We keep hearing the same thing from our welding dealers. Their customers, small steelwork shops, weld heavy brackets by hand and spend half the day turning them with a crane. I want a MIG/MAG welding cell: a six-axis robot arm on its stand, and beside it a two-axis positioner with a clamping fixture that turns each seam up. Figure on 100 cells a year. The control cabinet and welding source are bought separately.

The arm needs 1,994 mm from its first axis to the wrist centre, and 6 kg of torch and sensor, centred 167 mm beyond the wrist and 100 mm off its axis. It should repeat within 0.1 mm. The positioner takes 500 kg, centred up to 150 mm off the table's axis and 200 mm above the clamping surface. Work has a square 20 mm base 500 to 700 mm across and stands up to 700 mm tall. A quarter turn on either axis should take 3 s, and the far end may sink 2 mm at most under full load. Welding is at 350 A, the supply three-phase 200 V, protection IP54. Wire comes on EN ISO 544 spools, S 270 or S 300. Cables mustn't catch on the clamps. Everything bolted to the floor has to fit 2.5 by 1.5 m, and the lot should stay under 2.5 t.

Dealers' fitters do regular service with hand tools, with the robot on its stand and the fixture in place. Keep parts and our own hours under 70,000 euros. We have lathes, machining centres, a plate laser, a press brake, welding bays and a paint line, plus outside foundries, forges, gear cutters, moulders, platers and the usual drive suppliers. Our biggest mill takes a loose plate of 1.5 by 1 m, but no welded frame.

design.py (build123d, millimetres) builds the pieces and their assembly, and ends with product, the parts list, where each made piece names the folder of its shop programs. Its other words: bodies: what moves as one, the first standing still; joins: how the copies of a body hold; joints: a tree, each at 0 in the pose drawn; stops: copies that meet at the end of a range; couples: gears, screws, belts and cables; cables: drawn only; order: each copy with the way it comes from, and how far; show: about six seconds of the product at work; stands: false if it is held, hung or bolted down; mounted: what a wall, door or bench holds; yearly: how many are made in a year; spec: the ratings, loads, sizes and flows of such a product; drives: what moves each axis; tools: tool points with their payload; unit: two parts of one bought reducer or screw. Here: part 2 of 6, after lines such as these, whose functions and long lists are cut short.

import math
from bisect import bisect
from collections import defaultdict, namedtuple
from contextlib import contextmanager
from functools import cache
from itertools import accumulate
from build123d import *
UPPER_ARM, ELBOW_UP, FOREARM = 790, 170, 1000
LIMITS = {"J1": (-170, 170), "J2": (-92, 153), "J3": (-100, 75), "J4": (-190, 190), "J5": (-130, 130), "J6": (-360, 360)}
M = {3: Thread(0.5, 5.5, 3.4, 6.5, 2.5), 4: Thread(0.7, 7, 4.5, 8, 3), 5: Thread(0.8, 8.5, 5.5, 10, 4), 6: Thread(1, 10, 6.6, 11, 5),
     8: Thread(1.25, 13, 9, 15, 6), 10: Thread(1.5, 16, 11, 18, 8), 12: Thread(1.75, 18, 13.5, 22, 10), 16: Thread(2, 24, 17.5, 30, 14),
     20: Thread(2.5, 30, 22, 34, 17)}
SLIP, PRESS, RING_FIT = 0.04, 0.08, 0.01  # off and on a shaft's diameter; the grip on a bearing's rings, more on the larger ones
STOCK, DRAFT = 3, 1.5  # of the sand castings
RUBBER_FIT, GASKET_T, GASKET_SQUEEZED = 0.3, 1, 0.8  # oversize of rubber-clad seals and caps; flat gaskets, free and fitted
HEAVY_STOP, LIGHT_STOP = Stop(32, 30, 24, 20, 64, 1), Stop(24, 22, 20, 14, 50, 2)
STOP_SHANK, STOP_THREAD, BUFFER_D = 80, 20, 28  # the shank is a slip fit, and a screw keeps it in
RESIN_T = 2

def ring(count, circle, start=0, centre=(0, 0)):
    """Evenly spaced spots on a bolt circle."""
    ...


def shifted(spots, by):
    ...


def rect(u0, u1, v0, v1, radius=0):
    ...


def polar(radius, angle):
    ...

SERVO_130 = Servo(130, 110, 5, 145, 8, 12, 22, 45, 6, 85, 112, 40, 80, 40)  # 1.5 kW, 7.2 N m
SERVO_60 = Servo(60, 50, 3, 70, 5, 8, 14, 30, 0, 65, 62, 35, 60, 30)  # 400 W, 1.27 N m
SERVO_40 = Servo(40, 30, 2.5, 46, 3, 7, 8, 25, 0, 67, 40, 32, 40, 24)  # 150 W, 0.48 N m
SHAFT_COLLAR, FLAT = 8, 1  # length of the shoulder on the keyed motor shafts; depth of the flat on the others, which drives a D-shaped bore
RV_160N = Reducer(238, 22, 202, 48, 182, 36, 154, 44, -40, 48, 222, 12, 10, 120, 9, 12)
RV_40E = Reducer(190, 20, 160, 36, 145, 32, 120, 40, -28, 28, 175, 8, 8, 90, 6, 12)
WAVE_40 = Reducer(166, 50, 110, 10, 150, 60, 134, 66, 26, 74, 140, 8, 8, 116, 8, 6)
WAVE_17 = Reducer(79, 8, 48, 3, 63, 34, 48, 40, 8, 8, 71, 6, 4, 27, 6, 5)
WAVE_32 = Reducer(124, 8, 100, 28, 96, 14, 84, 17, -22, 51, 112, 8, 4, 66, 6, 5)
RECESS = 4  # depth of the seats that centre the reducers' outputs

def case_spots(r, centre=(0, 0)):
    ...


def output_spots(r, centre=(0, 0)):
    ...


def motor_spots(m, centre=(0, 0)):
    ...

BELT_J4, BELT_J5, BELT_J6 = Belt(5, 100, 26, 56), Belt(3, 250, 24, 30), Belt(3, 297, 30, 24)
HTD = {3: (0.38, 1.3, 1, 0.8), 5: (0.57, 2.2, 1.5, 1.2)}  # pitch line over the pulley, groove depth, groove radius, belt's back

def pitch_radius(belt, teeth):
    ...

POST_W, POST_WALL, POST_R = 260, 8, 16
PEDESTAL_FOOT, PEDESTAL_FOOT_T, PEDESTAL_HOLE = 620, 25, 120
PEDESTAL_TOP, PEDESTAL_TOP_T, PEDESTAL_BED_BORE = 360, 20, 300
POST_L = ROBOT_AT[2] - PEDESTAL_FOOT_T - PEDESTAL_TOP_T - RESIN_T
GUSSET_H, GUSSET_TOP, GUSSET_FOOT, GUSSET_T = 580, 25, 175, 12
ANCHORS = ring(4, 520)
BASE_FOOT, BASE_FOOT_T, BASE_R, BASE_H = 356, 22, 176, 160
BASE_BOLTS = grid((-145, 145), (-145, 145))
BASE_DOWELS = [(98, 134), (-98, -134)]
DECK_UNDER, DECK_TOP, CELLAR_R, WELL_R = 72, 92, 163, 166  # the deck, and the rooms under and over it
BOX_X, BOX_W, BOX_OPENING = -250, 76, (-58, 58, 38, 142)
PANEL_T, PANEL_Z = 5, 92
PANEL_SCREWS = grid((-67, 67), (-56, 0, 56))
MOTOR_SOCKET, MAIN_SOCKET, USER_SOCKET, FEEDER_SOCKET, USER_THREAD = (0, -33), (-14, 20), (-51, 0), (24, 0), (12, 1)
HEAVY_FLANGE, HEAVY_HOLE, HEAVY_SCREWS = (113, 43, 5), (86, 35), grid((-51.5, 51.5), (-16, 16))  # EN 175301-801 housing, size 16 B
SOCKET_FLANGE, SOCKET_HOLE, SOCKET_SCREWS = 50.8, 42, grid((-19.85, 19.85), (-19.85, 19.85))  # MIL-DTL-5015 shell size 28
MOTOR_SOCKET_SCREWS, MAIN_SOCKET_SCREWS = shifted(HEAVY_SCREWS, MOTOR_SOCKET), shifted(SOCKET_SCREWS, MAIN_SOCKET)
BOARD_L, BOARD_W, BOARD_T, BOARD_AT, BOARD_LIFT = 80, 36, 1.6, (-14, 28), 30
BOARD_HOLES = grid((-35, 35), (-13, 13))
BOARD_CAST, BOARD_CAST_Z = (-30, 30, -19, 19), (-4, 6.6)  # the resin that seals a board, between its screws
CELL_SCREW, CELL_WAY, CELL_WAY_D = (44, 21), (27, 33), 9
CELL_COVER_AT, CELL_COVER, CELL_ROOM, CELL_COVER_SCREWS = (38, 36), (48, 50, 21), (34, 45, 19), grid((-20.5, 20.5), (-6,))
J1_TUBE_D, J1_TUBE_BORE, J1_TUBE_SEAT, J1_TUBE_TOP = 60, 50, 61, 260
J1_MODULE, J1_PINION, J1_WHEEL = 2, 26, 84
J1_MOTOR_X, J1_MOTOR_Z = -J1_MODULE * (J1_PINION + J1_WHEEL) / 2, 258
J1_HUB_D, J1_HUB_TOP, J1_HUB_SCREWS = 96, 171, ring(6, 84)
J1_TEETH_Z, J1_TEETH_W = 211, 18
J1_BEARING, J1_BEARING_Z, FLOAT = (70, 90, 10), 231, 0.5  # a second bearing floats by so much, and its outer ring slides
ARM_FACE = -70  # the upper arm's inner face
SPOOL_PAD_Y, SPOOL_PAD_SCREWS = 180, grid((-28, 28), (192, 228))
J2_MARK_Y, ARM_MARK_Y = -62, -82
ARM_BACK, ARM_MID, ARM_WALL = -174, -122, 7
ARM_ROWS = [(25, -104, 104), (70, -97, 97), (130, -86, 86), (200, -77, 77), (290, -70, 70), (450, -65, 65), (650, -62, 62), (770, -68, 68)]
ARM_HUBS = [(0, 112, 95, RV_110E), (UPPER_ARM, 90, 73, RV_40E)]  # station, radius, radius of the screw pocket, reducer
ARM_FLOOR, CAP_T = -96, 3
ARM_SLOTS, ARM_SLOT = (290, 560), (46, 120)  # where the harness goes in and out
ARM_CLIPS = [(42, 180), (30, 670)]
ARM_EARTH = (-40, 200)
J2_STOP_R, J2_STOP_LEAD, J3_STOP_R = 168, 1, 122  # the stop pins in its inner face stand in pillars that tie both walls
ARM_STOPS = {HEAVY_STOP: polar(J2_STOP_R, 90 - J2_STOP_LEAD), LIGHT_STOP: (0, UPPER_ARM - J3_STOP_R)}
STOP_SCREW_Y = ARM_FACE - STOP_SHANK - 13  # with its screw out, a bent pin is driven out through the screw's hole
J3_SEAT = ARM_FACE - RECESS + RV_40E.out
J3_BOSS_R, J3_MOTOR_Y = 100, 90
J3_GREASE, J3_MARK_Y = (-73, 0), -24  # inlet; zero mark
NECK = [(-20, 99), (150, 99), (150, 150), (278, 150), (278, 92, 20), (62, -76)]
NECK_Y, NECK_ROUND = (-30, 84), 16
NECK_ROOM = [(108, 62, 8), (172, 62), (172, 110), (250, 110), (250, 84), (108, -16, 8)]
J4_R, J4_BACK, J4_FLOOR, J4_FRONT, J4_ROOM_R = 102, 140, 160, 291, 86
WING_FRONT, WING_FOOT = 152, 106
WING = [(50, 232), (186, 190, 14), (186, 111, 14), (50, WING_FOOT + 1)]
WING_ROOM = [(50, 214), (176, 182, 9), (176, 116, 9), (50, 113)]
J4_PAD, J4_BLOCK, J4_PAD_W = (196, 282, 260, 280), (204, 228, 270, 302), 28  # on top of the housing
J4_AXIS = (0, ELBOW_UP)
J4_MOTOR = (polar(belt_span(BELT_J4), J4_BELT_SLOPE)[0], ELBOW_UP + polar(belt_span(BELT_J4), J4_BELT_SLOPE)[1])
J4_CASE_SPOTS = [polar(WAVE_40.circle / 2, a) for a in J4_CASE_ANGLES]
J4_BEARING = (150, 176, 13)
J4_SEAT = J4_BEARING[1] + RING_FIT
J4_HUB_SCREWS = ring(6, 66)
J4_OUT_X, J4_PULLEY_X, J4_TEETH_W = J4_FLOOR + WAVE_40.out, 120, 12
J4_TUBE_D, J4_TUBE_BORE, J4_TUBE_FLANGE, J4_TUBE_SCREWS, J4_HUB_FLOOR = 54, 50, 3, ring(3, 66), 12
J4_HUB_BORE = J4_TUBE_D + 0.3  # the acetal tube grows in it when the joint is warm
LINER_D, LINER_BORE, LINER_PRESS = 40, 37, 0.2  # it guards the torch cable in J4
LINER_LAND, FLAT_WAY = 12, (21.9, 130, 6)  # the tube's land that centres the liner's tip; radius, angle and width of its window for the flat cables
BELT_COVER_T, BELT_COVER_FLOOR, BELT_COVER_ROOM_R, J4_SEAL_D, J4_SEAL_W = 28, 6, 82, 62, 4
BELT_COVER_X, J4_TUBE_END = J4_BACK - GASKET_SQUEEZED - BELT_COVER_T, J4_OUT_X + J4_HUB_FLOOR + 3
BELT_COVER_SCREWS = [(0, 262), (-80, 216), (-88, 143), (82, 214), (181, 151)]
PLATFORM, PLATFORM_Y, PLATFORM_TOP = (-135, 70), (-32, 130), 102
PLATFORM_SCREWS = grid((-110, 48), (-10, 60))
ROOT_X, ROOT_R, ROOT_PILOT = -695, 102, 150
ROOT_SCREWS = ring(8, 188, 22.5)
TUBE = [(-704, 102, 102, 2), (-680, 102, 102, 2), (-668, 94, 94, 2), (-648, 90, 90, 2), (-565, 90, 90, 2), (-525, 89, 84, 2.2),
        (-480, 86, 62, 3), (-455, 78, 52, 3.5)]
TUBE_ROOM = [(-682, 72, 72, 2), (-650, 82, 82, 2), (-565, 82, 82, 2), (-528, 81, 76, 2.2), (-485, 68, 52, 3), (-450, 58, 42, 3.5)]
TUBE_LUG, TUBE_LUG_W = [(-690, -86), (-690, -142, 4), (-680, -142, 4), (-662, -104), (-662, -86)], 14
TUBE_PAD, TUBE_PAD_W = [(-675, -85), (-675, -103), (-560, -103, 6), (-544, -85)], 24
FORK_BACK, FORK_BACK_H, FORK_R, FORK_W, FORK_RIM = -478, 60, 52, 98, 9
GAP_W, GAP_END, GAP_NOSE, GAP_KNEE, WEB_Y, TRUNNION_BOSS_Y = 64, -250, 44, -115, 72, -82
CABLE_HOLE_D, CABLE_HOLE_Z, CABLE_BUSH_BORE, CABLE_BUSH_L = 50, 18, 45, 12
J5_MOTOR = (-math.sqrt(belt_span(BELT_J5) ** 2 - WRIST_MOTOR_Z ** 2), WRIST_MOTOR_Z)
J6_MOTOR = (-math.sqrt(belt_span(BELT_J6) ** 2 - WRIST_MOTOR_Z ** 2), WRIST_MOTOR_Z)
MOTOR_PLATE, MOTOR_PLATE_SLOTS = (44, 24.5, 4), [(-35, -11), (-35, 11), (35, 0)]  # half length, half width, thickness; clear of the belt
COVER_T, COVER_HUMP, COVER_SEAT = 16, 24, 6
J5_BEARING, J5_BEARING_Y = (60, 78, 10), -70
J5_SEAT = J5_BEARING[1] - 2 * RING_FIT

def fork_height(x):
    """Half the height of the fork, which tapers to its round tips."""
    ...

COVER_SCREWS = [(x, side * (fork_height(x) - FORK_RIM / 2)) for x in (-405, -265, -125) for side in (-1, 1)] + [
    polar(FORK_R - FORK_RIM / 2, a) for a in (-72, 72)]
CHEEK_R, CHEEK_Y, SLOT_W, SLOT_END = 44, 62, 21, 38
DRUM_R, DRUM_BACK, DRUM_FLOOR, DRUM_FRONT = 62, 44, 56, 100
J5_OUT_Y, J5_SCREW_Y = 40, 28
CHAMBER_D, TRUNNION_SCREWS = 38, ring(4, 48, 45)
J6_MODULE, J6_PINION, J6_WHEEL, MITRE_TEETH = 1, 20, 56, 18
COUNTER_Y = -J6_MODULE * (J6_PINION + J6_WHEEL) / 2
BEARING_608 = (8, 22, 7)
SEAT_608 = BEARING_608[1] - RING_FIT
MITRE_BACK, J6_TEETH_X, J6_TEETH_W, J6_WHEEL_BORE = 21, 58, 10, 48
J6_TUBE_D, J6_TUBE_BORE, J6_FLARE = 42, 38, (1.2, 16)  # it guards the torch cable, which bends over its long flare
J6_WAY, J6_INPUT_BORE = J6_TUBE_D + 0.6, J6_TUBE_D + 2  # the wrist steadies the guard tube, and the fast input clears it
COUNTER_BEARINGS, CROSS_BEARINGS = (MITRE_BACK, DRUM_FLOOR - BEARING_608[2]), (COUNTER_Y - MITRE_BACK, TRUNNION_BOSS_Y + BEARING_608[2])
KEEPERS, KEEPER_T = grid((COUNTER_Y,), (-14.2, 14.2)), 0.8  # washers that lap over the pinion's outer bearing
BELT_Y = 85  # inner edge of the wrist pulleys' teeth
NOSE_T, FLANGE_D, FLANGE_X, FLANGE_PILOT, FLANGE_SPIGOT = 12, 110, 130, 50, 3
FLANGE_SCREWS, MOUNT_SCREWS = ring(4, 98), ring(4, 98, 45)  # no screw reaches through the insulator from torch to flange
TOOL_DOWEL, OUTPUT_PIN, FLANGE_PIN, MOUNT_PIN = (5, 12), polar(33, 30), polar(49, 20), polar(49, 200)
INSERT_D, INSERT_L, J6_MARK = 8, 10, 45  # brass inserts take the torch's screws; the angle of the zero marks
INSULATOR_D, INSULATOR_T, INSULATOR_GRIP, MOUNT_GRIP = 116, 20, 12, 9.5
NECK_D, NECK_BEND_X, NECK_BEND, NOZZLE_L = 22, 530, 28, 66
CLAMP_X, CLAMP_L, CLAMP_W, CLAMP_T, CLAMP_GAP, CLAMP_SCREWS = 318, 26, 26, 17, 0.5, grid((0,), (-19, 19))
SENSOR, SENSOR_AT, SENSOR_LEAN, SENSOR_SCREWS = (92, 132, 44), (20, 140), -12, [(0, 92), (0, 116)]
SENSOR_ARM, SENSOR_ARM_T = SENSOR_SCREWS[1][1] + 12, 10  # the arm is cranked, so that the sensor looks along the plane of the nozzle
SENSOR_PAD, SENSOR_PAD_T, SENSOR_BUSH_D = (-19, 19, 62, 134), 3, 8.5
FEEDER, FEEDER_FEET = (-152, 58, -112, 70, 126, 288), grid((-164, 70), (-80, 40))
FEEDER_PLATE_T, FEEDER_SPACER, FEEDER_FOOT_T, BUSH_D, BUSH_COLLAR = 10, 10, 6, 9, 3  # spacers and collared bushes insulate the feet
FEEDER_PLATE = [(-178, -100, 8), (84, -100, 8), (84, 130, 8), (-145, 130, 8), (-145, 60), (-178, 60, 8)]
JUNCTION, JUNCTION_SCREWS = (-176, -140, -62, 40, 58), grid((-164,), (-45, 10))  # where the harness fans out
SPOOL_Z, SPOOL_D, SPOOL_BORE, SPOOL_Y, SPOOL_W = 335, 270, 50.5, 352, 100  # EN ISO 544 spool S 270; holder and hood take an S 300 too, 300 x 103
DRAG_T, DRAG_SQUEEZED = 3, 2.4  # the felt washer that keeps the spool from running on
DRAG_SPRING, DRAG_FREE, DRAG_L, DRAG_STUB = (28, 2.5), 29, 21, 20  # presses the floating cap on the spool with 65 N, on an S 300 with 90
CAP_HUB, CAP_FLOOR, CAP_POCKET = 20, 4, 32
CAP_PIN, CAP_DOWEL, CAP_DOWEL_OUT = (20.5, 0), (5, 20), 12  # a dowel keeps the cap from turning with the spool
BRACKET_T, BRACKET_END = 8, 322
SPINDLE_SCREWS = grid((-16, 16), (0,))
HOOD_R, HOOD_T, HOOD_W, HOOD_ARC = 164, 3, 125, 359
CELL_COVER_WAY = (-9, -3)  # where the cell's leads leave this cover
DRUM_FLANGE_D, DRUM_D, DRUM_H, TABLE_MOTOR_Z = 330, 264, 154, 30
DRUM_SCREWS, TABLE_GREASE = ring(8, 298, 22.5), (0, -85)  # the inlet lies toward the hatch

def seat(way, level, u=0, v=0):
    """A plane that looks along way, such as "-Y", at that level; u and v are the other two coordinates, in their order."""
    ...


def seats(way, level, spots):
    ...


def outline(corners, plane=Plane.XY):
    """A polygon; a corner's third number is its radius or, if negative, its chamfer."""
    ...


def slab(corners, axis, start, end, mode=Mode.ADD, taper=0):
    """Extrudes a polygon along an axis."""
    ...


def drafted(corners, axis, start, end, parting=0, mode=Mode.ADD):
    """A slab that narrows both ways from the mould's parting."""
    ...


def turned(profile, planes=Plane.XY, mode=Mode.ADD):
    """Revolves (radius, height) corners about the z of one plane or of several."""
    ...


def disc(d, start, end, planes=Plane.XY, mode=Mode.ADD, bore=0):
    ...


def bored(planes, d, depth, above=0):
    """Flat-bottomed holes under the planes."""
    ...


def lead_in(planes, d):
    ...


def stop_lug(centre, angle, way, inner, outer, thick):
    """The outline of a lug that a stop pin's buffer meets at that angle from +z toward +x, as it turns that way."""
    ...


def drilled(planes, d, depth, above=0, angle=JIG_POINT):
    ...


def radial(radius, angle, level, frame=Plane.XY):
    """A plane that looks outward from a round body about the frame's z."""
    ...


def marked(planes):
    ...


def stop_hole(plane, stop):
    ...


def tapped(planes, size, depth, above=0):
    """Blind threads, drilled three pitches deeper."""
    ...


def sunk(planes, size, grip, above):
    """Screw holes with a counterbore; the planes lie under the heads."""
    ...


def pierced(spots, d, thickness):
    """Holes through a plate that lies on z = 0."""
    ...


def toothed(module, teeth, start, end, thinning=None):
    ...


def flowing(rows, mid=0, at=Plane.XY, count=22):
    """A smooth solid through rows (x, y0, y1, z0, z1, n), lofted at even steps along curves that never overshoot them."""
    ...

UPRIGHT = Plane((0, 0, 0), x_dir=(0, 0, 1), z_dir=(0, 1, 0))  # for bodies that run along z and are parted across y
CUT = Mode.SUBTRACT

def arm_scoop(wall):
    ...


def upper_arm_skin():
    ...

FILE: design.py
@cache
def upper_arm_cores():
    rows = [(z, back + ARM_WALL, front - ARM_WALL, ARM_BACK + 2 + ARM_WALL, ARM_FACE - 3 - ARM_WALL, 8) for z, back, front in ARM_ROWS]
    wide, long = ARM_SLOT
    with BuildPart() as room:
        add(flowing(rows, ARM_MID, UPRIGHT))
        arm_scoop(ARM_WALL)
        for z, radius, _, _ in ARM_HUBS:
            disc(2 * radius - 4, -200, -50, seat("+Y", 0, 0, z), CUT)
        for stop, spot in ARM_STOPS.items():
            turned([(0, ARM_BACK), (stop.pillar / 2 - 4, ARM_BACK), (stop.pillar / 2 + 3, ARM_FACE), (0, ARM_FACE)], seat("+Y", 0, *spot), CUT)
        for z in ARM_SLOTS:
            slab(rect(-wide / 2, wide / 2, z - long / 2, z + long / 2, wide / 2 - 3), "Y", ARM_BACK + 16, ARM_BACK - 40, taper=DRAFT)
    cores = [room.part]
    for z, _, radius, _ in ARM_HUBS:
        with BuildPart() as pocket:
            turned([(0, ARM_FLOOR - 2), (radius - 3, ARM_FLOOR - 2, 8), (radius, ARM_BACK - STOCK), (radius - 1.5, ARM_BACK - 40), (0, ARM_BACK - 40)], seat("+Y", 0, 0, z))
        cores.append(pocket.part)
    return cores


def cap_spots(radius, pocket):
    return ring(4, radius + pocket - 1, 45)


ARM_MARKS = [seat("+X", ARM_HUBS[0][1] - 1.5, ARM_MARK_Y, 0), seat("-X", 1.5 - ARM_HUBS[1][1], ARM_MARK_Y, UPPER_ARM)]


def make_upper_arm():
    with BuildPart() as arm:
        add(upper_arm_skin())
        add(upper_arm_cores(), mode=CUT)
        slab(rect(-150, 150, -150, 950), "Y", ARM_FACE, ARM_FACE + 10, CUT)
        slab(rect(-150, 150, -150, 950), "Y", ARM_BACK, ARM_BACK - 10, CUT)
        for z, radius, pocket, reducer in ARM_HUBS:
            bored(seat("+Y", ARM_FACE, 0, z), reducer.out_d, RECESS)
            lead_in(seat("+Y", ARM_FACE, 0, z), reducer.out_d)
            sunk(seats("-Y", ARM_FLOOR, output_spots(reducer, (0, z))), 12, 25, 5)
            bored(seat("-Y", ARM_FLOOR, 0, z), M[6].sink, 0, 5)
            bored(seat("-Y", ARM_FLOOR, 0, z), 6, 25)  # the old grease leaves here, when it has passed through the reducer
            tapped(seats("-Y", ARM_BACK, [(u, z + v) for u, v in cap_spots(radius, pocket)]), 4, 9)
        bored(seats("-Y", ARM_BACK, ARM_CLIPS), 6, 14)
        bored(seat("-Y", ARM_BACK, *ARM_EARTH), 5, 14)
        for stop, spot in ARM_STOPS.items():
            stop_hole(seat("+Y", ARM_FACE, *spot), stop)
        sunk(seats("-Y", STOP_SCREW_Y, ARM_STOPS.values()), 8, 14, STOP_SCREW_Y - ARM_BACK)
        marked(ARM_MARKS)
    return arm.part


@cache
def elbow_skin():
    with BuildPart() as skin:
        disc(2 * J4_R, J4_BACK - 10, J4_FRONT + 10, seat("+X", 0, *J4_AXIS))
        slab(WING, "X", J4_BACK - 10, WING_FRONT + 8)
        # The faces across the forearm fall away from the parting by the draft
        slab([(J4_BACK - 6, 0), (J4_BACK - 2, 200), (J4_FRONT + 1, 200), (J4_FRONT + 5, 0), (J4_FRONT + 1, -200), (J4_BACK - 2, -200)], "Z", 0, 300, Mode.INTERSECT)
        with BuildPart(mode=CUT):
            slab([(WING_FRONT + 6, 0), (WING_FRONT + 2, 200), (WING_FRONT + 20, 200), (WING_FRONT + 20, 0)], "Z", 0, 300)
            disc(2 * J4_R, J4_BACK, J4_FRONT, seat("+X", 0, *J4_AXIS), CUT)
        with BuildPart() as neck:
            drafted(NECK, "Y", *NECK_Y)
            rims = [e for y in NECK_Y for e in neck.edges().filter_by_position(Axis.Y, y - 0.01, y + 0.01)]
            fillet([e for e in rims if e.center().X > J3_BOSS_R and e.center().Z < NECK[0][1] - 4 or J4_FRONT - 20 < e.center().X], NECK_ROUND)
        turned([(0, J3_SEAT - STOCK), (J3_BOSS_R - 1, J3_SEAT - STOCK), (J3_BOSS_R, 0), (J3_BOSS_R - 3, J3_MOTOR_Y - 12), (J3_BOSS_R - 10, J3_MOTOR_Y - 3),
                (J3_BOSS_R - 11, J3_MOTOR_Y + STOCK), (0, J3_MOTOR_Y + STOCK)], seat("+Y", 0))
        with BuildPart():
            drafted([(PLATFORM[0], PLATFORM_TOP - 24, 5), (-60, 55), (PLATFORM[1], 55), (PLATFORM[1], PLATFORM_TOP + 5), (PLATFORM[0], PLATFORM_TOP + 5)], "Y",
                    *PLATFORM_Y)
            turned([(0, J3_MOTOR_Y - 2), (J3_BOSS_R - 8, J3_MOTOR_Y - 2), (J3_BOSS_R - 7, PLATFORM_Y[1]), (0, PLATFORM_Y[1])], seat("+Y", 0), CUT)
        back, front = (180 - limit + way * LIGHT_STOP.margin for limit, way in zip(LIMITS["J3"], (1, -1)))
        drafted(stop_lug((0, 0), back, 1, J3_BOSS_R - 10, J3_STOP_R + 13, 50), "Y", -28, 12)  # ties the rear lug to boss and platform
        for angle, way in ((back, 1), (front, -1)):
            drafted(stop_lug((0, 0), angle, way, J3_BOSS_R + 4, J3_STOP_R + 12, 32), "Y", ARM_FACE + LIGHT_STOP.neck, 6)
        drafted(rect(*J4_PAD, 4), "Y", -J4_PAD_W, J4_PAD_W)
        drafted(rect(*J4_BLOCK, 4), "Y", 6 - J4_PAD_W, J4_PAD_W - 6)
    return skin.part


@cache
def elbow_cores():
    with BuildPart() as housing:
        pilot, mouth = WAVE_40.pilot_d / 2 - STOCK, J4_BEARING[1] / 2 - STOCK
        turned([(0, J4_BACK - 40), (pilot, J4_BACK - 40), (pilot, J4_FLOOR + STOCK), (J4_ROOM_R + 4, J4_FLOOR + STOCK, 3), (J4_ROOM_R + 4, J4_FRONT - 30),
                (mouth, J4_FRONT - 22), (mouth, J4_FRONT + 45), (0, J4_FRONT + 45)], seat("+X", 0, *J4_AXIS))
        slab(NECK_ROOM, "Y", NECK_Y[0] + 9, NECK_Y[1] - 24)
    with BuildPart() as elbow:
        bore, pilot = RV_40E.pilot_d / 2 - STOCK, SERVO_130.pilot / 2 - STOCK
        turned([(0, J3_SEAT - 45), (bore - 2, J3_SEAT - 45), (bore, 0), (bore, 50), (pilot + 8, 62), (pilot, 72), (pilot - 1.5, J3_MOTOR_Y + 45),
                (0, J3_MOTOR_Y + 45)], seat("+Y", 0))
    return [housing.part, elbow.part]


ELBOW_MARKS = [seat("-X", 0.7 - J3_BOSS_R, J3_MARK_Y, 0), seat("-Y", -J4_R, J4_FRONT - 6, ELBOW_UP)]


def make_elbow():
    with BuildPart() as elbow:
        add(elbow_skin())
        add(elbow_cores(), mode=CUT)
        # J3
        right, left = seat("-Y", J3_SEAT), seat("+Y", J3_MOTOR_Y)
        bored(right, 2 * J3_BOSS_R + 2, 0, 10)
        bored(right, RV_40E.pilot_d, RV_40E.pilot + 2)
        lead_in(right, RV_40E.pilot_d)
        tapped(seats("-Y", J3_SEAT, case_spots(RV_40E)), 8, 18)
        bored(left, 2 * (J3_BOSS_R - 9), 0, 10)
        bored(left, SERVO_130.pilot, 24)
        lead_in(left, SERVO_130.pilot)
        tapped(seats("+Y", J3_MOTOR_Y, motor_spots(SERVO_130)), 8, 16)
        bored(seat("+Y", J3_MOTOR_Y, *J3_GREASE), 6, 40)
        # J4: bearing seat and reducer's floor from the front, pilot and belt side from the rear
        front, rear = seat("+X", J4_FRONT, *J4_AXIS), seat("-X", J4_BACK, *J4_AXIS)
        bored(front, 2 * J4_R + 4, 0, 10)
        bored(front, J4_SEAT, J4_BEARING[2] + FLOAT)
        lead_in(front, J4_SEAT)
        bored(seat("+X", J4_FLOOR + 6, *J4_AXIS), WAVE_40.flange_d + 2, 6)
        slab(rect(-120, 200, WING_FOOT, 290), "X", J4_BACK, J4_BACK - 10, CUT)
        bored(rear, WAVE_40.pilot_d, J4_FLOOR - J4_BACK)
        bored(seats("-X", J4_BACK, [(u, ELBOW_UP + v) for u, v in J4_CASE_SPOTS]), M[8].clear, J4_FLOOR - J4_BACK)
        tapped(seats("-X", J4_BACK, BELT_COVER_SCREWS[:4]), 4, 9)
        bored(seat("-X", J4_BACK, *BELT_COVER_SCREWS[4]), 4, 20)
        slab(rect(J4_R + 4, 200, 90, 240), "X", WING_FRONT, WING_FRONT + 10, CUT)
        motor = seat("-X", J4_BACK, *J4_MOTOR)
        bored(motor, SERVO_60.pilot + 3, 20)  # with play, to tighten the belt
        bored(seats("-X", J4_BACK, motor_spots(SERVO_60, J4_MOTOR)), 6.6, 20)
        # The feeder's platform
        slab(rect(PLATFORM[0] - 10, PLATFORM[1] + 10, -100, 140), "Z", PLATFORM_TOP, PLATFORM_TOP + 10, CUT)
        tapped(seats("+Z", PLATFORM_TOP, PLATFORM_SCREWS), 8, 18)
        marked(ELBOW_MARKS)
    return elbow.part


def fork_outline(inset, plane, back=FORK_BACK):
    """The fork seen along J5; its back falls away from the parting by the draft."""
    radius, lean = FORK_R - inset, math.degrees(math.atan2(FORK_BACK_H - FORK_R, -FORK_BACK))
    high, x = fork_height(back) - inset, back + inset
    with BuildSketch(plane) as sketch:
        with BuildLine():
            Polyline(polar(radius, 90 - lean), (x + 2, high), (x, 0), (x + 2, -high), polar(radius, lean - 90))
            ThreePointArc(polar(radius, lean - 90), (radius, 0), polar(radius, 90 - lean))
        make_face()
        fillet(sketch.vertices().group_by(Axis.X)[1], max(16 - inset, 4))
    return sketch.sketch


def gap_outline(half, nose, end, level):
    """The opening between the beams, which narrows to a round end."""
    lean = math.degrees(math.atan2(half - nose, GAP_KNEE - end - nose))
    u, v = polar(nose, 90 + lean)
    with BuildSketch(Plane.XY.offset(level)) as sketch:
        with BuildLine():
            Polyline((end + nose + u, v), (GAP_KNEE, half), (80, half), (80, -half), (GAP_KNEE, -half), (end + nose + u, -v))
            ThreePointArc((end + nose + u, -v), (end, 0), (end + nose + u, v))
        make_face()
        fillet(sketch.vertices().filter_by_position(Axis.X, GAP_KNEE - 1, GAP_KNEE + 1), 200)
    return sketch.sketch


def tube_rows(rows):
    return [(x, -wide, wide, -high, high, n) for x, wide, high, n in rows]


@cache
def forearm_skin():
    with BuildPart() as skin:
        extrude(fork_outline(0, Plane.XZ), amount=FORK_W + 8, both=True)
        side = FORK_W + STOCK
        slab([(side + 2, 0), (side, 80), (-side, 80), (-side - 2, 0), (-side, -80), (side, -80)], "X", -500, 100, Mode.INTERSECT)
        for way in (-1, 1):  # the opening for the torch cable, scooped toward its rim
            loft([gap_outline(GAP_W + k, GAP_NOSE + k, GAP_END - 2 * k, way * z) for k, z in ((0, 0), (1, 42), (6, 62))], ruled=True, mode=CUT)
        add(flowing(tube_rows(TUBE), count=28))
        fillet(skin.edges(Select.NEW), 8)
        slab([(ROOT_X - 2, 110), (ROOT_X - 5, 0), (ROOT_X - 2, -110), (ROOT_X - 30, -110), (ROOT_X - 30, 110)], "Y", -120, 120, CUT)
        drafted(TUBE_PAD, "Z", -TUBE_PAD_W, TUBE_PAD_W)
        drafted(TUBE_LUG, "Z", -TUBE_LUG_W, TUBE_LUG_W)
    return skin.part


@cache
def forearm_cores():
    with BuildPart() as room:
        extrude(fork_outline(FORK_RIM, Plane.XZ), amount=FORK_W + 40, both=True)
        # The webs of the two beams, and the wall round the cable opening
        slab(rect(-500, 100, -WEB_Y - 2, -GAP_W + 1), "Z", -70, 70, CUT)
        slab(rect(-500, 100, GAP_W - 1, WEB_Y + 2), "Z", -70, 70, CUT)
        extrude(gap_outline(GAP_W + 9, GAP_W + 4, GAP_END - 14, -70), amount=140, mode=CUT)
        slab(rect(-46, 100, TRUNNION_BOSS_Y - 2, -WEB_Y), "Z", -70, 70, CUT)
        for (x, z), way in ((J5_MOTOR, 1), (J6_MOTOR, -1)):  # a window for each motor and its leads
            slab(rect(x - 28, x + 24, z - 22, z + 22, 3), "Y", way * (GAP_W - 5), way * (WEB_Y + 5))
        add(flowing(tube_rows(TUBE_ROOM), count=14))
        disc(ROOT_PILOT - 2 * STOCK - 2, ROOT_X - 50, TUBE_ROOM[0][0] + 5, seat("+X", 0))
    return [room.part]


def plate_seat(x, z):
    half, wide, _ = MOTOR_PLATE
    return rect(x - half - 5, x + half + 5, z - wide - 1, z + wide + 1, 4.5)


FORK_MARK, CHEEK_MARK = seat("+Z", FORK_R, 0, GAP_W + 12), seat("+Z", CHEEK_R, 0, CHEEK_Y - 5)


def make_forearm():
    with BuildPart() as forearm:
        add(forearm_skin())
        add(forearm_cores(), mode=CUT)
        root = seat("-X", ROOT_X)
        bored(root, 2 * ROOT_R + 10, 0, 10)
        bored(root, ROOT_PILOT, 6)
        lead_in(root, ROOT_PILOT)
        tapped(seats("-X", ROOT_X, ROOT_SCREWS), 5, 12)
        bored(seat("+X", GAP_END + 10, 0, CABLE_HOLE_Z), CABLE_HOLE_D, 30)
        for way, sign, motor in (("+Y", 1, J5_MOTOR), ("-Y", -1, J6_MOTOR)):
            slab(rect(-490, 60, -70, 70), "Y", sign * FORK_W, sign * (FORK_W + 10), CUT)
            tapped(seats(way, sign * FORK_W, COVER_SCREWS), 4, 10)
            slab(plate_seat(*motor), "Y", sign * WEB_Y, sign * (WEB_Y + 4), CUT)
            bored(seats(way, sign * WEB_Y, [(motor[0] + u, motor[1] + v) for u, v in MOTOR_PLATE_SLOTS]), 4, 12)
        # J5: the reducer on the one side, the bearing on the other
        bored(seat("+Y", WEB_Y), WAVE_17.flange_d + 2, 0, 4)
        bored(seat("+Y", WEB_Y), WAVE_17.nose_d, 12)
        bored(seats("+Y", WEB_Y, case_spots(WAVE_17)), 4, 12)
        bored(seat("-Y", J5_BEARING_Y), J5_SEAT, 0, 20)
        bored(seat("-Y", J5_BEARING_Y), J5_BEARING[1] - 5, 10)
        marked(FORK_MARK)
    return forearm.part


@cache
def forearm_cover_skin():
    with BuildPart() as skin:
        loft([fork_outline(inset, Plane.XY.offset(z)) for inset, z in ((0, -2 * STOCK), (0.5, COVER_T - 7), (7, COVER_T))], ruled=True)
        hump = [outline(rect(-462 + k, -270 - 4 * k, -46 + k, 46 - k, 30 - k), Plane.XY.offset(z)) for k, z in ((0, COVER_T - 1), (12, COVER_HUMP))]
        loft(hump, ruled=True)
    return skin.part


@cache
def forearm_cover_cores():
    with BuildPart() as room:
        loft([fork_outline(FORK_RIM + k, Plane.XY.offset(z)) for k, z in ((1, -28), (0, -2 * STOCK), (0.3, 0), (3.5, COVER_T - 5))], ruled=True)
        loft([outline(rect(-454 + k, -290 - 4 * k, -38 + k, 38 - k, 24 - k), Plane.XY.offset(z)) for k, z in ((0, COVER_T - 5), (9, COVER_HUMP - 5))], ruled=True)
    return [room.part]


def make_forearm_cover():
    with BuildPart() as cover:
        add(forearm_cover_skin())
        add(forearm_cover_cores(), mode=CUT)
        slab(rect(-490, 60, -70, 70), "Z", 0, -10, CUT)
        bored(seats("+Z", COVER_SEAT, COVER_SCREWS), 10, 0, 20)
        pierced(COVER_SCREWS, M[4].clear, COVER_SEAT)
    return cover.part


def make_cover_gasket():
    with BuildPart() as gasket:
        extrude(fork_outline(0.3, Plane.XY), amount=GASKET_T)
        extrude(fork_outline(FORK_RIM, Plane.XY), amount=GASKET_T, mode=CUT)
        pierced(COVER_SCREWS, M[4].clear, GASKET_T)
    return gasket.part


@cache
def wrist_skin():
    with BuildPart() as skin:
        side = CHEEK_Y + STOCK
        disc(2 * CHEEK_R, -side - 5, side + 5, seat("+Y", 0))
        slab([(0, CHEEK_R - 1), (DRUM_FLOOR, CHEEK_R - 4), (DRUM_FLOOR, 4 - CHEEK_R), (0, 1 - CHEEK_R)], "Y", -side - 5, side + 5)
        slab([(side + 1, 0), (side - 1, 70), (1 - side, 70), (-side - 1, 0), (1 - side, -70), (side - 1, -70)], "X", -50, 110, Mode.INTERSECT)
        drafted([(-50, 80), (CHEEK_R - 12, 80), (DRUM_FLOOR, 42), (DRUM_FLOOR, -42), (CHEEK_R - 12, -80), (-50, -80)], "Z", -60, 60, mode=Mode.INTERSECT)
        turned([(0, DRUM_BACK - 14), (DRUM_R - 20, DRUM_BACK - 6), (DRUM_R, DRUM_BACK + 6, 8), (DRUM_R, DRUM_FRONT + 10), (0, DRUM_FRONT + 10)], seat("+X", 0))
        slab([(DRUM_FRONT + 2, 70), (DRUM_FRONT + 4, 0), (DRUM_FRONT + 2, -70), (130, -70), (130, 70)], "Y", -70, 70, CUT)
        for way in (-1, 1):  # the slot in which the torch cable bends
            slab([(-70, -SLOT_W), (SLOT_END, -SLOT_W, SLOT_W - 2), (SLOT_END, SLOT_W, SLOT_W - 2), (-70, SLOT_W)], "Z", 0, way * 70, CUT, -DRAFT)
    return skin.part


@cache
def wrist_cores():
    with BuildPart() as room:
        disc(WAVE_32.pilot_d - 2 * STOCK, DRUM_FLOOR + STOCK, DRUM_FRONT + 50, seat("+X", 0))
    return [room.part]

def make_wrist():
    with BuildPart() as wrist:
        add(wrist_skin())
        add(wrist_cores(), mode=CUT)
        front = seat("+X", DRUM_FRONT)
        bored(front, 2 * DRUM_R + 4, 0, 10)
        bored(front, WAVE_32.pilot_d, DRUM_FRONT - DRUM_FLOOR)
        lead_in(front, WAVE_32.pilot_d)
        bored(front, J6_WAY, DRUM_FRONT - SLOT_END + 18)
        tapped(seats("+X", DRUM_FRONT, case_spots(WAVE_32)), 4, 10)
        counter = seat("+X", DRUM_FLOOR, COUNTER_Y)
        bored(counter, SEAT_608, DRUM_FLOOR - COUNTER_BEARINGS[0])
        bored(counter, 20, DRUM_FLOOR - 8)
        tapped(seats("+X", DRUM_FLOOR, KEEPERS), 3, 7)
        for way, sign in (("+Y", 1), ("-Y", -1)):
            slab(rect(-50, 60, -50, 50), "Y", sign * CHEEK_Y, sign * (CHEEK_Y + 10), CUT)
        bored(seat("+Y", CHEEK_Y), WAVE_17.nose_d + 2, CHEEK_Y - J5_OUT_Y - RECESS)
        bored(seat("+Y", CHEEK_Y), WAVE_17.out_d, CHEEK_Y - J5_OUT_Y)
        sunk(seats("-Y", J5_SCREW_Y, output_spots(WAVE_17)), 5, J5_OUT_Y - J5_SCREW_Y, 10)
        bored(seat("-Y", -CHEEK_Y), CHAMBER_D, CHEEK_Y - SLOT_W + 2)
        lead_in(seat("-Y", -CHEEK_Y), CHAMBER_D)
        tapped(seats("-Y", -CHEEK_Y, TRUNNION_SCREWS), 4, 10)
        marked(CHEEK_MARK)
    return wrist.part


@cache
def table_drum_skin():
    with BuildPart() as skin:
        flange, top = DRUM_FLANGE_D / 2 + STOCK, DRUM_H + STOCK
        turned([(0, -STOCK), (flange, -STOCK), (flange + 0.6, 20 + STOCK), (DRUM_D / 2 + 2, 20 + STOCK, 6), (DRUM_D / 2 - 1, top), (0, top)])
    return skin.part


@cache
def table_drum_cores():
    with BuildPart() as room:
        bore, pilot = RV_160N.pilot_d / 2 - STOCK, SERVO_130.pilot / 2 - STOCK
        turned([(0, -45), (bore + 9, -45), (bore + 11, 5), (bore + 11, TABLE_MOTOR_Z - STOCK, 8), (pilot, TABLE_MOTOR_Z - STOCK), (pilot, TABLE_MOTOR_Z + 22),
                (bore, TABLE_MOTOR_Z + 22, 8), (bore, DRUM_H + STOCK), (bore - 1.5, DRUM_H + 45), (0, DRUM_H + 45)])
    return [room.part]


def make_table_drum():
    with BuildPart() as drum:
        add(table_drum_skin())
        add(table_drum_cores(), mode=CUT)
        bored(seat("-Z", 0), 360, 0, 10)
        disc(360, -5, 30, mode=CUT, bore=DRUM_FLANGE_D)
        bored(seat("-Z", TABLE_MOTOR_Z), 190, 0, 6)
        bored(seat("-Z", TABLE_MOTOR_Z), SERVO_130.pilot, 7)
        bored(seat("+Z", DRUM_H), 300, 0, 10)
        bored(seat("+Z", DRUM_H), RV_160N.pilot_d, RV_160N.pilot + 2)
        lead_in(seat("+Z", DRUM_H), RV_160N.pilot_d)
        lead_in(seat("-Z", TABLE_MOTOR_Z), SERVO_130.pilot)
        bored(seat("-Z", TABLE_MOTOR_Z, *TABLE_GREASE), 6, 22)
        tapped(seats("+Z", DRUM_H, case_spots(RV_160N)), 10, 21)
        tapped(seats("-Z", TABLE_MOTOR_Z, motor_spots(SERVO_130)), 8, 15)
        disc(360, 20, 40, mode=CUT, bore=DRUM_D + 10)
        pierced(DRUM_SCREWS, M[12].clear, 20)
    return drum.part


# ================================================================ Pedestal, and the arm's smaller pieces
def square_tube(wide, high, wall, radius, start, end):
    """A hollow section along x."""
    slab(rect(-wide / 2, wide / 2, -high / 2, high / 2, radius), "X", start, end)
    slab(rect(wall - wide / 2, wide / 2 - wall, wall - high / 2, high / 2 - wall, radius - wall), "X", start, end, CUT)


def flat_piece(corners, thickness, *holes):
    """A plate on z = 0; each of holes is (spots, diameter), or the corners of a window."""
    with BuildPart() as plate:
        if isinstance(corners, list):
            slab(corners, "Z", 0, thickness)
        else:
            disc(corners, 0, thickness)
        for hole in holes:
            slab(hole, "Z", 0, thickness, CUT) if isinstance(hole, list) else pierced(*hole, thickness)
    return plate.part


def square(side, radius=0):
    return rect(-side / 2, side / 2, -side / 2, side / 2, radius)


CENTRE = [(0, 0)]


def make_pedestal_foot():
    return flat_piece(square(PEDESTAL_FOOT, 20), PEDESTAL_FOOT_T, (ANCHORS, 26), (CENTRE, PEDESTAL_HOLE))


def make_pedestal_post():
    with BuildPart() as post:
        square_tube(POST_W, POST_W, POST_WALL, POST_R, 0, POST_L)
    return post.part


def make_pedestal_top():
    return flat_piece(square(PEDESTAL_TOP, 10), PEDESTAL_TOP_T, (BASE_BOLTS, 16), (BASE_DOWELS, 11.98), (CENTRE, PEDESTAL_HOLE))


def make_pedestal_bed():
    """Cast under a flat master that is levelled over the top."""
    return flat_piece(square(BASE_FOOT, 14), RESIN_T, (BASE_BOLTS, M[16].clear), (BASE_DOWELS, M[12].clear), (CENTRE, PEDESTAL_BED_BORE))


def make_gusset():
    return flat_piece([(0, 0), (GUSSET_FOOT, 0), (GUSSET_FOOT, 20), (GUSSET_TOP, GUSSET_H, 8), (0, GUSSET_H)], GUSSET_T)


def board_spots(at=BOARD_AT):
    return shifted(BOARD_HOLES, at)


PANEL_OUTLINE = rect(-BOX_W, BOX_W, -66, 66, 4)


def make_connector_panel():
    (u, v), (wide, high) = MOTOR_SOCKET, HEAVY_HOLE
    return flat_piece(PANEL_OUTLINE, PANEL_T, (PANEL_SCREWS, M[5].clear), ([MAIN_SOCKET], SOCKET_HOLE), rect(u - wide / 2, u + wide / 2, v - high / 2, v + high / 2, 2),
                      ([USER_SOCKET, FEEDER_SOCKET], USER_THREAD[0]), ([CELL_SCREW, *MOTOR_SOCKET_SCREWS], 4), ([CELL_WAY], CELL_WAY_D),
                      (MAIN_SOCKET_SCREWS + board_spots() + shifted(CELL_COVER_SCREWS, CELL_COVER_AT), 3))


def cell_outline(size):
    long, wide, _ = size
    return rect(-long / 2, long / 2, -wide / 2, wide / 2, 4.5)


def make_battery_cover():
    with BuildPart() as cover:
        slab(cell_outline(CELL_COVER), "Z", 0, CELL_COVER[2])
        slab(cell_outline(CELL_ROOM), "Z", 0, CELL_ROOM[2], CUT)
        pierced(CELL_COVER_SCREWS, M[3].clear, CELL_COVER[2])
    return cover.part


def make_column_cell_cover():
    with BuildPart() as cover:
        add(make_battery_cover())
        pierced([CELL_COVER_WAY], CELL_WAY_D, CELL_COVER[2])
    return cover.part


def make_battery_gasket():
    return flat_piece(cell_outline(CELL_COVER), GASKET_T, (CELL_COVER_SCREWS, M[3].clear), cell_outline(CELL_ROOM))


def make_panel_gasket():
    y0, y1, z0, z1 = BOX_OPENING
    return flat_piece(PANEL_OUTLINE, GASKET_T, (PANEL_SCREWS, M[5].clear), rect(y0, y1, z0 - PANEL_Z, z1 - PANEL_Z, 8))


def make_battery_board():
    with BuildPart() as board:
        add(flat_piece(rect(-BOARD_L / 2, BOARD_L / 2, -BOARD_W / 2, BOARD_W / 2), BOARD_T, (BOARD_HOLES, 3.2)))
        slab(rect(*BOARD_CAST, 3), "Z", *BOARD_CAST_Z)
    return board.part


def make_j1_tube():
    """Its collar lies on the deck, under the reducer."""
    seat_r, deck, top = (J1_TUBE_SEAT + PRESS) / 2, DECK_TOP - RECESS - DECK_UNDER, J1_TUBE_TOP - DECK_UNDER
    with BuildPart() as tube:
        turned([(J1_TUBE_BORE / 2, 0, -1), (seat_r, 0, -1), (seat_r, deck), (34, deck), (34, deck + 6, -0.5), (J1_TUBE_D / 2, deck + 6),
                (J1_TUBE_D / 2, top - 3), (J1_TUBE_D / 2 - 1, top), (J1_TUBE_BORE / 2, top, -1)])
    return tube.part


def make_j1_wheel():
    """Its foot sits on the reducer's input, and its head runs in a bearing in the turret's roof."""
    low, high = J1_TEETH_Z - J1_HUB_TOP, J1_TEETH_Z + J1_TEETH_W - J1_HUB_TOP
    journal, shoulder = (J1_BEARING[0] + 2 * RING_FIT) / 2, J1_BEARING_Z - J1_HUB_TOP
    with BuildPart() as wheel:
        turned([(J1_HUB_D / 2, -3, -0.5), (53, -3, -0.5), (53, low), (journal + 2.5, low), (journal + 2.5, shoulder), (journal, shoulder),
                (journal, shoulder + J1_BEARING[2], -0.5), (32, shoulder + J1_BEARING[2]), (32, 0), (J1_HUB_D / 2, 0)])
        toothed(J1_MODULE, J1_WHEEL, low, high)
        disc(64, low, high, mode=CUT)
        sunk(seats("+Z", 22, J1_HUB_SCREWS), 6, 22, high)
    return wheel.part


def bending_pin(stop):
    """z = 0 is the face that it stands in."""
    shank, tip = (stop.d - SLIP) / 2, stop.tip_d / 2
    with BuildPart() as pin:
        turned([(0, -STOP_SHANK), (shank, -STOP_SHANK, -1), (shank, stop.neck / 2), (tip + 1, stop.neck), (tip, stop.neck), (tip, stop.neck + stop.buffer, -1),
                (0, stop.neck + stop.buffer)])
        tapped(seat("-Z", -STOP_SHANK), 8, STOP_THREAD)
    return pin.part


def make_stop_pin():
    return bending_pin(HEAVY_STOP)


def make_elbow_stop_pin():
    return bending_pin(LIGHT_STOP)


def keyed_bore(d, key, start, end):
    """A bore with its DIN 6885 keyway toward +x."""
    disc(d, start, end, mode=CUT)
    slab(rect(0, keyway_reach(d, key), -key / 2, key / 2), "Z", start, end, CUT)


def keyway_reach(d, key):
    return d / 2 + {6: 2.8, 10: 3.3, 14: 3.8}[key]


J1_PINION_L, J1_PINION_W = J1_MOTOR_Z - SHAFT_COLLAR - J1_TEETH_Z + 1, J1_TEETH_W + 2


def make_j1_pinion():
    with BuildPart() as pinion:
        turned([(0, 0), (20, 0, -0.5), (20, J1_PINION_L - J1_PINION_W), (0, J1_PINION_L - J1_PINION_W)])
        toothed(J1_MODULE, J1_PINION, J1_PINION_L - J1_PINION_W, J1_PINION_L)
        keyed_bore(SERVO_130.shaft, SERVO_130.key, 0, J1_PINION_L)
    return pinion.part


def arm_cap(hub):
    _, radius, pocket, _ = hub
    return flat_piece(2 * radius - 4, CAP_T, (cap_spots(radius, pocket), M[4].clear))


def make_shoulder_cap():
    return arm_cap(ARM_HUBS[0])


def make_elbow_cap():
    return arm_cap(ARM_HUBS[1])


HUB_FLANGE = (J4_FRONT + 2 - J4_OUT_X, FOREARM + ROOT_X - J4_OUT_X)
HUB_MARK = seat("-X", -ROOT_R, 0, sum(HUB_FLANGE) / 2)


def make_j4_hub():
    back, front = HUB_FLANGE
    seat_r, out_r, pilot = (J4_BEARING[0] + 3 * RING_FIT) / 2, WAVE_40.out_d / 2, (ROOT_PILOT - 3 * SLIP) / 2
    with BuildPart() as hub:
        turned([(J4_HUB_BORE / 2, 0, -0.5), (out_r, 0), (out_r, -RECESS, -0.5), (73, -RECESS, -0.5), (73, back - 19), (seat_r, back - 15), (seat_r, back - 2),
                (78, back - 2), (78, back), (ROOT_R, back, -1), (ROOT_R, front, -1), (pilot, front), (pilot, front + 5, -1), (out_r, front + 5, -1),
                (out_r, J4_HUB_FLOOR), (J4_SEAL_D / 2, J4_HUB_FLOOR, -0.5), (J4_SEAL_D / 2, J4_HUB_FLOOR - J4_SEAL_W), (J4_HUB_BORE / 2, J4_HUB_FLOOR - J4_SEAL_W)])
        pierced(output_spots(WAVE_40), M[6].clear, J4_HUB_FLOOR)
        sunk(seats("-Z", front - 6, ROOT_SCREWS), 5, 6, 6)
        marked(HUB_MARK)
    return hub.part


J4_TUBE_L = J4_TUBE_END - BELT_COVER_X


def make_j4_tube():
    """Its flange lies under z = 0, on the belt cover. It stands still with the liner, and the hub turns round its tip."""
    radius, bore, land = J4_TUBE_D / 2 - 0.1, J4_TUBE_BORE / 2, LINER_D / 2 + 0.15
    middle, angle, wide = FLAT_WAY
    with BuildPart() as tube:
        turned([(bore, -J4_TUBE_FLANGE, -1), (38, -J4_TUBE_FLANGE, -0.5), (38, 0), (radius, 0), (radius, J4_TUBE_L, -0.5), (land, J4_TUBE_L, -0.5),
                (land, J4_TUBE_L - LINER_LAND, -2), (bore, J4_TUBE_L - LINER_LAND)])
        with BuildSketch(Plane.XY.offset(J4_TUBE_L)):
            SlotArc(Edge.make_circle(middle, start_angle=180 - angle / 2, end_angle=180 + angle / 2), wide)
        extrude(amount=-LINER_LAND, mode=CUT)
        bored(seats("+Z", 0, J4_TUBE_SCREWS), M[3].clear, J4_TUBE_FLANGE)
    return tube.part


LINER_X = (FEEDER[1] + 10, J4_TUBE_END + 4)


def make_j4_liner():
    """Pressed into the collar of the feeder's socket and centred at its tip by the tube of J4. The flat cables lie between the two, and neither wall turns."""
    length = LINER_X[1] - LINER_X[0]
    with BuildPart() as liner:
        turned([(LINER_BORE / 2, 0, -0.5), (LINER_D / 2, 0), (LINER_D / 2, length), (LINER_BORE / 2, length, -1)])
    return liner.part


def make_j6_tube():
    """Pressed into the tool flange, it turns with the torch and keeps the cable off the reducer's fast input. z runs from J5."""
    radius, bore, collar, mouth = (J6_TUBE_D + PRESS) / 2, J6_TUBE_BORE / 2, FLANGE_X + FLANGE_SPIGOT, SLOT_END - 1
    with BuildPart() as tube:
        turned([(bore, mouth + J6_FLARE[1]), (bore + J6_FLARE[0], mouth), (radius, mouth, -0.3), (radius, collar), (radius + 3, collar), (radius + 3, collar + 3, -0.5),
                (bore, collar + 3, -0.5)])
    return tube.part


def grooved(belt, teeth, start, end):
    """The toothed body of an HTD pulley, the first groove on +x."""
    line, depth, radius, _ = HTD[belt.pitch]
    outer = pitch_radius(belt, teeth) - line
    with BuildSketch(Plane.XY.offset(start)) as rim:
        Circle(outer)
        with PolarLocations(outer - depth + 2 * radius, teeth):
            SlotOverall(4 * radius, 2 * radius, mode=CUT)
    extrude(rim.sketch, amount=end - start)


def make_j4_pulley():
    face = J4_BACK - J4_PULLEY_X
    with BuildPart() as pulley:
        grooved(BELT_J4, BELT_J4.driven, 0, J4_TEETH_W)
        disc(82, J4_TEETH_W, face + 3)
        disc(J4_TUBE_D + 2, 0, face, mode=CUT)
        disc(WAVE_40.bore, face, face + 3, mode=CUT)
        sunk(seats("-Z", 6, J4_HUB_SCREWS), 3, face - 6, 6)
    return pulley.part


def belt_cover_outline(radius, wing, level):
    foot = wing[3][1]
    with BuildSketch(Plane.XY.offset(level)) as sketch:
        with Locations(J4_AXIS):
            Circle(radius)
        add(outline([*wing[:3], (math.sqrt(radius ** 2 - (ELBOW_UP - foot) ** 2) + 1, foot), wing[3]]))
        add(outline(rect(-120, 200, 0, foot)), mode=CUT)
        corners = [v for v in sketch.vertices() if abs(math.dist((v.X, v.Y), J4_AXIS) - radius) < 0.01 and abs(v.Y - ELBOW_UP) > 5 and (v.X < 0 or v.Y > ELBOW_UP)]
        fillet(corners, 10)
    return sketch.sketch


def make_belt_cover():
    with BuildPart() as cover:
        extrude(belt_cover_outline(J4_R, WING, 0), amount=BELT_COVER_T)
        extrude(belt_cover_outline(BELT_COVER_ROOM_R, WING_ROOM, BELT_COVER_FLOOR), amount=BELT_COVER_T, mode=CUT)
        pierced([J4_AXIS], J4_TUBE_D, BELT_COVER_FLOOR)
        pierced(shifted(J4_TUBE_SCREWS, J4_AXIS), 3, BELT_COVER_FLOOR)
        sunk(seats("-Z", 6, BELT_COVER_SCREWS), 4, BELT_COVER_T, 6)
    return cover.part


def make_belt_gasket():
    with BuildPart() as gasket:
        extrude(belt_cover_outline(J4_R, WING, 0), amount=GASKET_T)
        extrude(belt_cover_outline(BELT_COVER_ROOM_R, WING_ROOM, 0), amount=GASKET_T, mode=CUT)
        pierced(BELT_COVER_SCREWS, M[4].clear, GASKET_T)
    return gasket.part


def make_motor_plate():
    half, wide, thick = MOTOR_PLATE
    with BuildPart() as plate:
        with BuildSketch():
            RectangleRounded(2 * half, 2 * wide, 5)
            Circle(SERVO_40.pilot / 2 + 0.15, mode=CUT)
            with Locations(*MOTOR_PLATE_SLOTS):
                SlotOverall(9, M[4].clear, mode=CUT)  # to tighten the belt
        extrude(amount=thick)
        pierced(motor_spots(SERVO_40), M[3].clear, thick)
    return plate.part


def make_trunnion():
    """Its collar keeps the bearing of J5 against the shoulder in the fork."""
    collar = -J5_BEARING_Y - CHEEK_Y + J5_BEARING[2] + 0.3
    length, seat_d, width = -TRUNNION_BOSS_Y - CHEEK_Y, SEAT_608, BEARING_608[2]
    start, pilot, journal = -CROSS_BEARINGS[0] - CHEEK_Y, (CHAMBER_D - SLIP) / 2, (J5_BEARING[0] + 2 * RING_FIT) / 2
    with BuildPart() as trunnion:
        turned([(seat_d / 2, start, -0.3), (pilot, start, -0.5), (pilot, 0), (journal, 0, -0.5), (journal, collar), (journal + 2, collar), (journal + 2, length, -0.3),
                (seat_d / 2, length, -0.3), (seat_d / 2, length - width), (9.5, length - width), (9.5, start + width), (seat_d / 2, start + width)])
        sunk(seats("+Z", 12, TRUNNION_SCREWS), 4, 12, length)
    return trunnion.part


SHAFT_R, SHAFT_START, SHAFT_END, FLAT_R = (BEARING_608[0] + RING_FIT) / 2, 7.5, 66, BEARING_608[0] / 2 - FLAT
GEAR_FLAT, PULLEY_FLAT = (SHAFT_START, MITRE_BACK - 1), (BELT_Y + COUNTER_Y, SHAFT_END)


def flats(*spans):
    """Flats for D-shaped bores and their set screws, on the +x side of an 8 mm shaft."""
    for start, end in spans:
        slab(rect(FLAT_R, 5, -5, 5), "Z", start, end, CUT)


def make_cross_shaft():
    collar = COUNTER_Y - TRUNNION_BOSS_Y
    with BuildPart() as shaft:
        turned([(0, SHAFT_START), (SHAFT_R, SHAFT_START, -0.5), (SHAFT_R, collar), (5.5, collar), (5.5, BELT_Y + COUNTER_Y), (SHAFT_R, BELT_Y + COUNTER_Y),
                (SHAFT_R, SHAFT_END, -0.5), (0, SHAFT_END)])
        flats(GEAR_FLAT, PULLEY_FLAT)
    return shaft.part


def make_pinion_shaft():
    collar = COUNTER_BEARINGS[1] + BEARING_608[2]
    with BuildPart() as shaft:
        turned([(0, SHAFT_START), (SHAFT_R, SHAFT_START, -0.5), (SHAFT_R, collar), (6, collar), (6, J6_TEETH_X), (0, J6_TEETH_X)])
        toothed(J6_MODULE, J6_PINION, J6_TEETH_X, J6_TEETH_X + J6_TEETH_W)
        flats(GEAR_FLAT)
    return shaft.part


def make_j6_wheel():
    with BuildPart() as wheel:
        toothed(J6_MODULE, J6_WHEEL, 0, J6_TEETH_W)
        disc(J6_WHEEL_BORE, 0, J6_TEETH_W, mode=CUT)
    return wheel.part


NOSE_MARK, FLANGE_MARK = radial(DRUM_R, J6_MARK, NOSE_T - 4), radial(FLANGE_D / 2, J6_MARK, 8.5)


def make_nose_ring():
    with BuildPart() as nose:
        turned([(WAVE_32.nose_d / 2 + 1, 0, -0.5), (DRUM_R, 0, -0.5), (DRUM_R, NOSE_T, -1), (WAVE_32.nose_d / 2 + 1, NOSE_T, -0.5)])
        sunk(seats("+Z", 5, case_spots(WAVE_32)), 4, 5, NOSE_T)
        marked(NOSE_MARK)
    return nose.part


J6_OUT_X = DRUM_FRONT + WAVE_32.out


def make_tool_flange():
    """A hollow wrist's flange has its maker's own pattern: a spigot, four screws and a dowel."""
    face, out_r, pilot = FLANGE_X - J6_OUT_X, WAVE_32.out_d / 2, (FLANGE_PILOT - SLIP) / 2
    with BuildPart() as flange:
        turned([(J6_TUBE_D / 2, 0, -1), (out_r, 0), (out_r, -2, -0.3), (46, -2, -0.3), (46, 4), (FLANGE_D / 2, 4, -0.5), (FLANGE_D / 2, face, -0.5),
                (pilot, face), (pilot, face + FLANGE_SPIGOT, -0.5), (J6_TUBE_D / 2, face + FLANGE_SPIGOT, -1)])
        sunk(seats("+Z", 7, output_spots(WAVE_32)), 5, 7, face - 7)
        bored(seats("+Z", face, FLANGE_SCREWS), 5, face - 4)
        bored(seat("+Z", face, *OUTPUT_PIN), TOOL_DOWEL[0] - 0.02, face)
        bored(seat("+Z", face, *FLANGE_PIN), TOOL_DOWEL[0] - 0.02, face - 4)
        marked(FLANGE_MARK)
    return flange.part


def make_insulator():
    pilot, recess, (pin, long) = FLANGE_PILOT / 2, FLANGE_SPIGOT + 3.5, TOOL_DOWEL
    with BuildPart() as insulator:
        turned([(J6_TUBE_BORE / 2, recess), (pilot, recess), (pilot, 0, -0.5), (INSULATOR_D / 2, 0, -1), (INSULATOR_D / 2, INSULATOR_T, -1), (pilot - 0.05, INSULATOR_T),
                (pilot - 0.05, INSULATOR_T + 3, -0.5), (J6_TUBE_BORE / 2, INSULATOR_T + 3, -1)])
        sunk(seats("+Z", INSULATOR_GRIP, FLANGE_SCREWS), 5, INSULATOR_GRIP, INSULATOR_T)
        tapped(seats("+Z", INSULATOR_T, MOUNT_SCREWS), INSERT_D, INSERT_L + 2)
        drilled(seat("-Z", 0, *FLANGE_PIN), pin + 0.02, long / 2 + 2)
        drilled(seat("+Z", INSULATOR_T, *MOUNT_PIN), pin - 0.02, long / 2 + 2)
    return insulator.part


def clamp_half(corners):
    """One half of the clamp on the torch's neck, which runs along z; y runs out to the sensor."""
    slab(corners, "Z", -CLAMP_L / 2, CLAMP_L / 2)
    disc(NECK_D, -CLAMP_L, CLAMP_L, mode=CUT)


def make_sensor_clamp():
    with BuildPart() as cap:
        clamp_half(rect(CLAMP_GAP, CLAMP_T, -CLAMP_W, CLAMP_W, 2))
        sunk(seats("+X", 11, [(y, z) for z, y in CLAMP_SCREWS]), 5, 11, CLAMP_T)
    return cap.part


SENSOR_ARM_X = (SENSOR[2] / 2 + SENSOR_PAD_T, SENSOR[2] / 2 + SENSOR_PAD_T + SENSOR_ARM_T)


def make_sensor_arm():
    (inner, outer), knee = SENSOR_ARM_X, CLAMP_W + 20
    with BuildPart() as arm:
        clamp_half([(CLAMP_GAP, -CLAMP_W, 2), (CLAMP_T, -CLAMP_W, 2), (CLAMP_T, CLAMP_W - 1, 5), (outer, knee - 6, 5), (outer, SENSOR_ARM, 2), (inner, SENSOR_ARM, 2),
                    (inner, knee, 5), (CLAMP_GAP, CLAMP_W, 2)])
        bored(seats("+X", CLAMP_T, [(y, z) for z, y in CLAMP_SCREWS]), 5, CLAMP_T)
        bored(seats("+X", outer, [(y, z) for z, y in SENSOR_SCREWS]), SENSOR_BUSH_D, SENSOR_ARM_T)
    return arm.part


def make_sensor_insulator():
    return flat_piece(rect(*SENSOR_PAD, 3), SENSOR_PAD_T, (SENSOR_SCREWS, M[5].clear))


def make_feeder_plate():
    return flat_piece(FEEDER_PLATE, FEEDER_PLATE_T, (PLATFORM_SCREWS, M[8].clear), (FEEDER_FEET, 6), (JUNCTION_SCREWS, M[4].clear))


def make_bracket_foot():
    return flat_piece(rect(-42, 42, 178, 242, 6), BRACKET_T, (SPOOL_PAD_SCREWS, M[8].clear))


def make_bracket_web():
    root = SPOOL_PAD_Y + BRACKET_T
    return flat_piece([(root, 180), (256, 180, 4), (256, 205, 10), (BRACKET_END, SPOOL_Z - 55, 10), (BRACKET_END, SPOOL_Z + 30), (296, SPOOL_Z + 30, 8),
                       (278, 287, 10), (root, 287, 4)], BRACKET_T)


def make_bracket_end():
    return flat_piece(90, BRACKET_T, (SPINDLE_SCREWS, M[6].clear))


SPINDLE_FOOT = BRACKET_END + BRACKET_T + HOOD_T
DRAG_SEAT = SPOOL_W - CAP_HUB + CAP_FLOOR  # of the spring, from the spool's inner face
SPINDLE_NECK = SPOOL_Y - SPINDLE_FOOT + SPOOL_W - CAP_HUB - 2


def make_spool_spindle():
    spool, radius = SPOOL_Y - SPINDLE_FOOT, SPOOL_BORE / 2 - 0.2
    collar, neck, end = spool - DRAG_SQUEEZED, SPINDLE_NECK, spool + DRAG_SEAT + DRAG_L
    with BuildPart() as spindle:
        turned([(0, 0), (34, 0, -1), (34, collar, -1), (radius, collar), (radius, neck, -1), (DRAG_STUB / 2, neck), (DRAG_STUB / 2, end, -0.5), (0, end)])
        tapped(seats("-Z", 0, SPINDLE_SCREWS), 6, 16)
        tapped(seat("+Z", end), 6, 16)
        drilled(seat("+Z", neck, *CAP_PIN), CAP_DOWEL[0] - 0.02, CAP_DOWEL[1] - CAP_DOWEL_OUT + 2)
    return spindle.part


def make_spool_cap():
    """It floats on the spindle's stub, with its hub in the spool and the spring in its hub."""
    bore, hub, floor = DRAG_STUB / 2 + 0.2, SPOOL_BORE / 2 - 0.3, CAP_FLOOR - CAP_HUB
    with BuildPart() as cap:
        turned([(bore, -CAP_HUB, -0.5), (hub, -CAP_HUB, -1), (hub, 0), (60, 0, -1), (60, 6, -2), (CAP_POCKET / 2, 6, -1), (CAP_POCKET / 2, floor), (bore, floor)])
        drilled(seat("-Z", -CAP_HUB, *CAP_PIN), CAP_DOWEL[0] + 0.2, CAP_DOWEL_OUT + 1)
    return cap.part


def coil_spring(d, wire, length):
    with BuildPart() as spring:
        disc(d, 0, length, bore=d - 2 * wire)
    return spring.part


def make_drag_spring():
    return coil_spring(*DRAG_SPRING, DRAG_L)
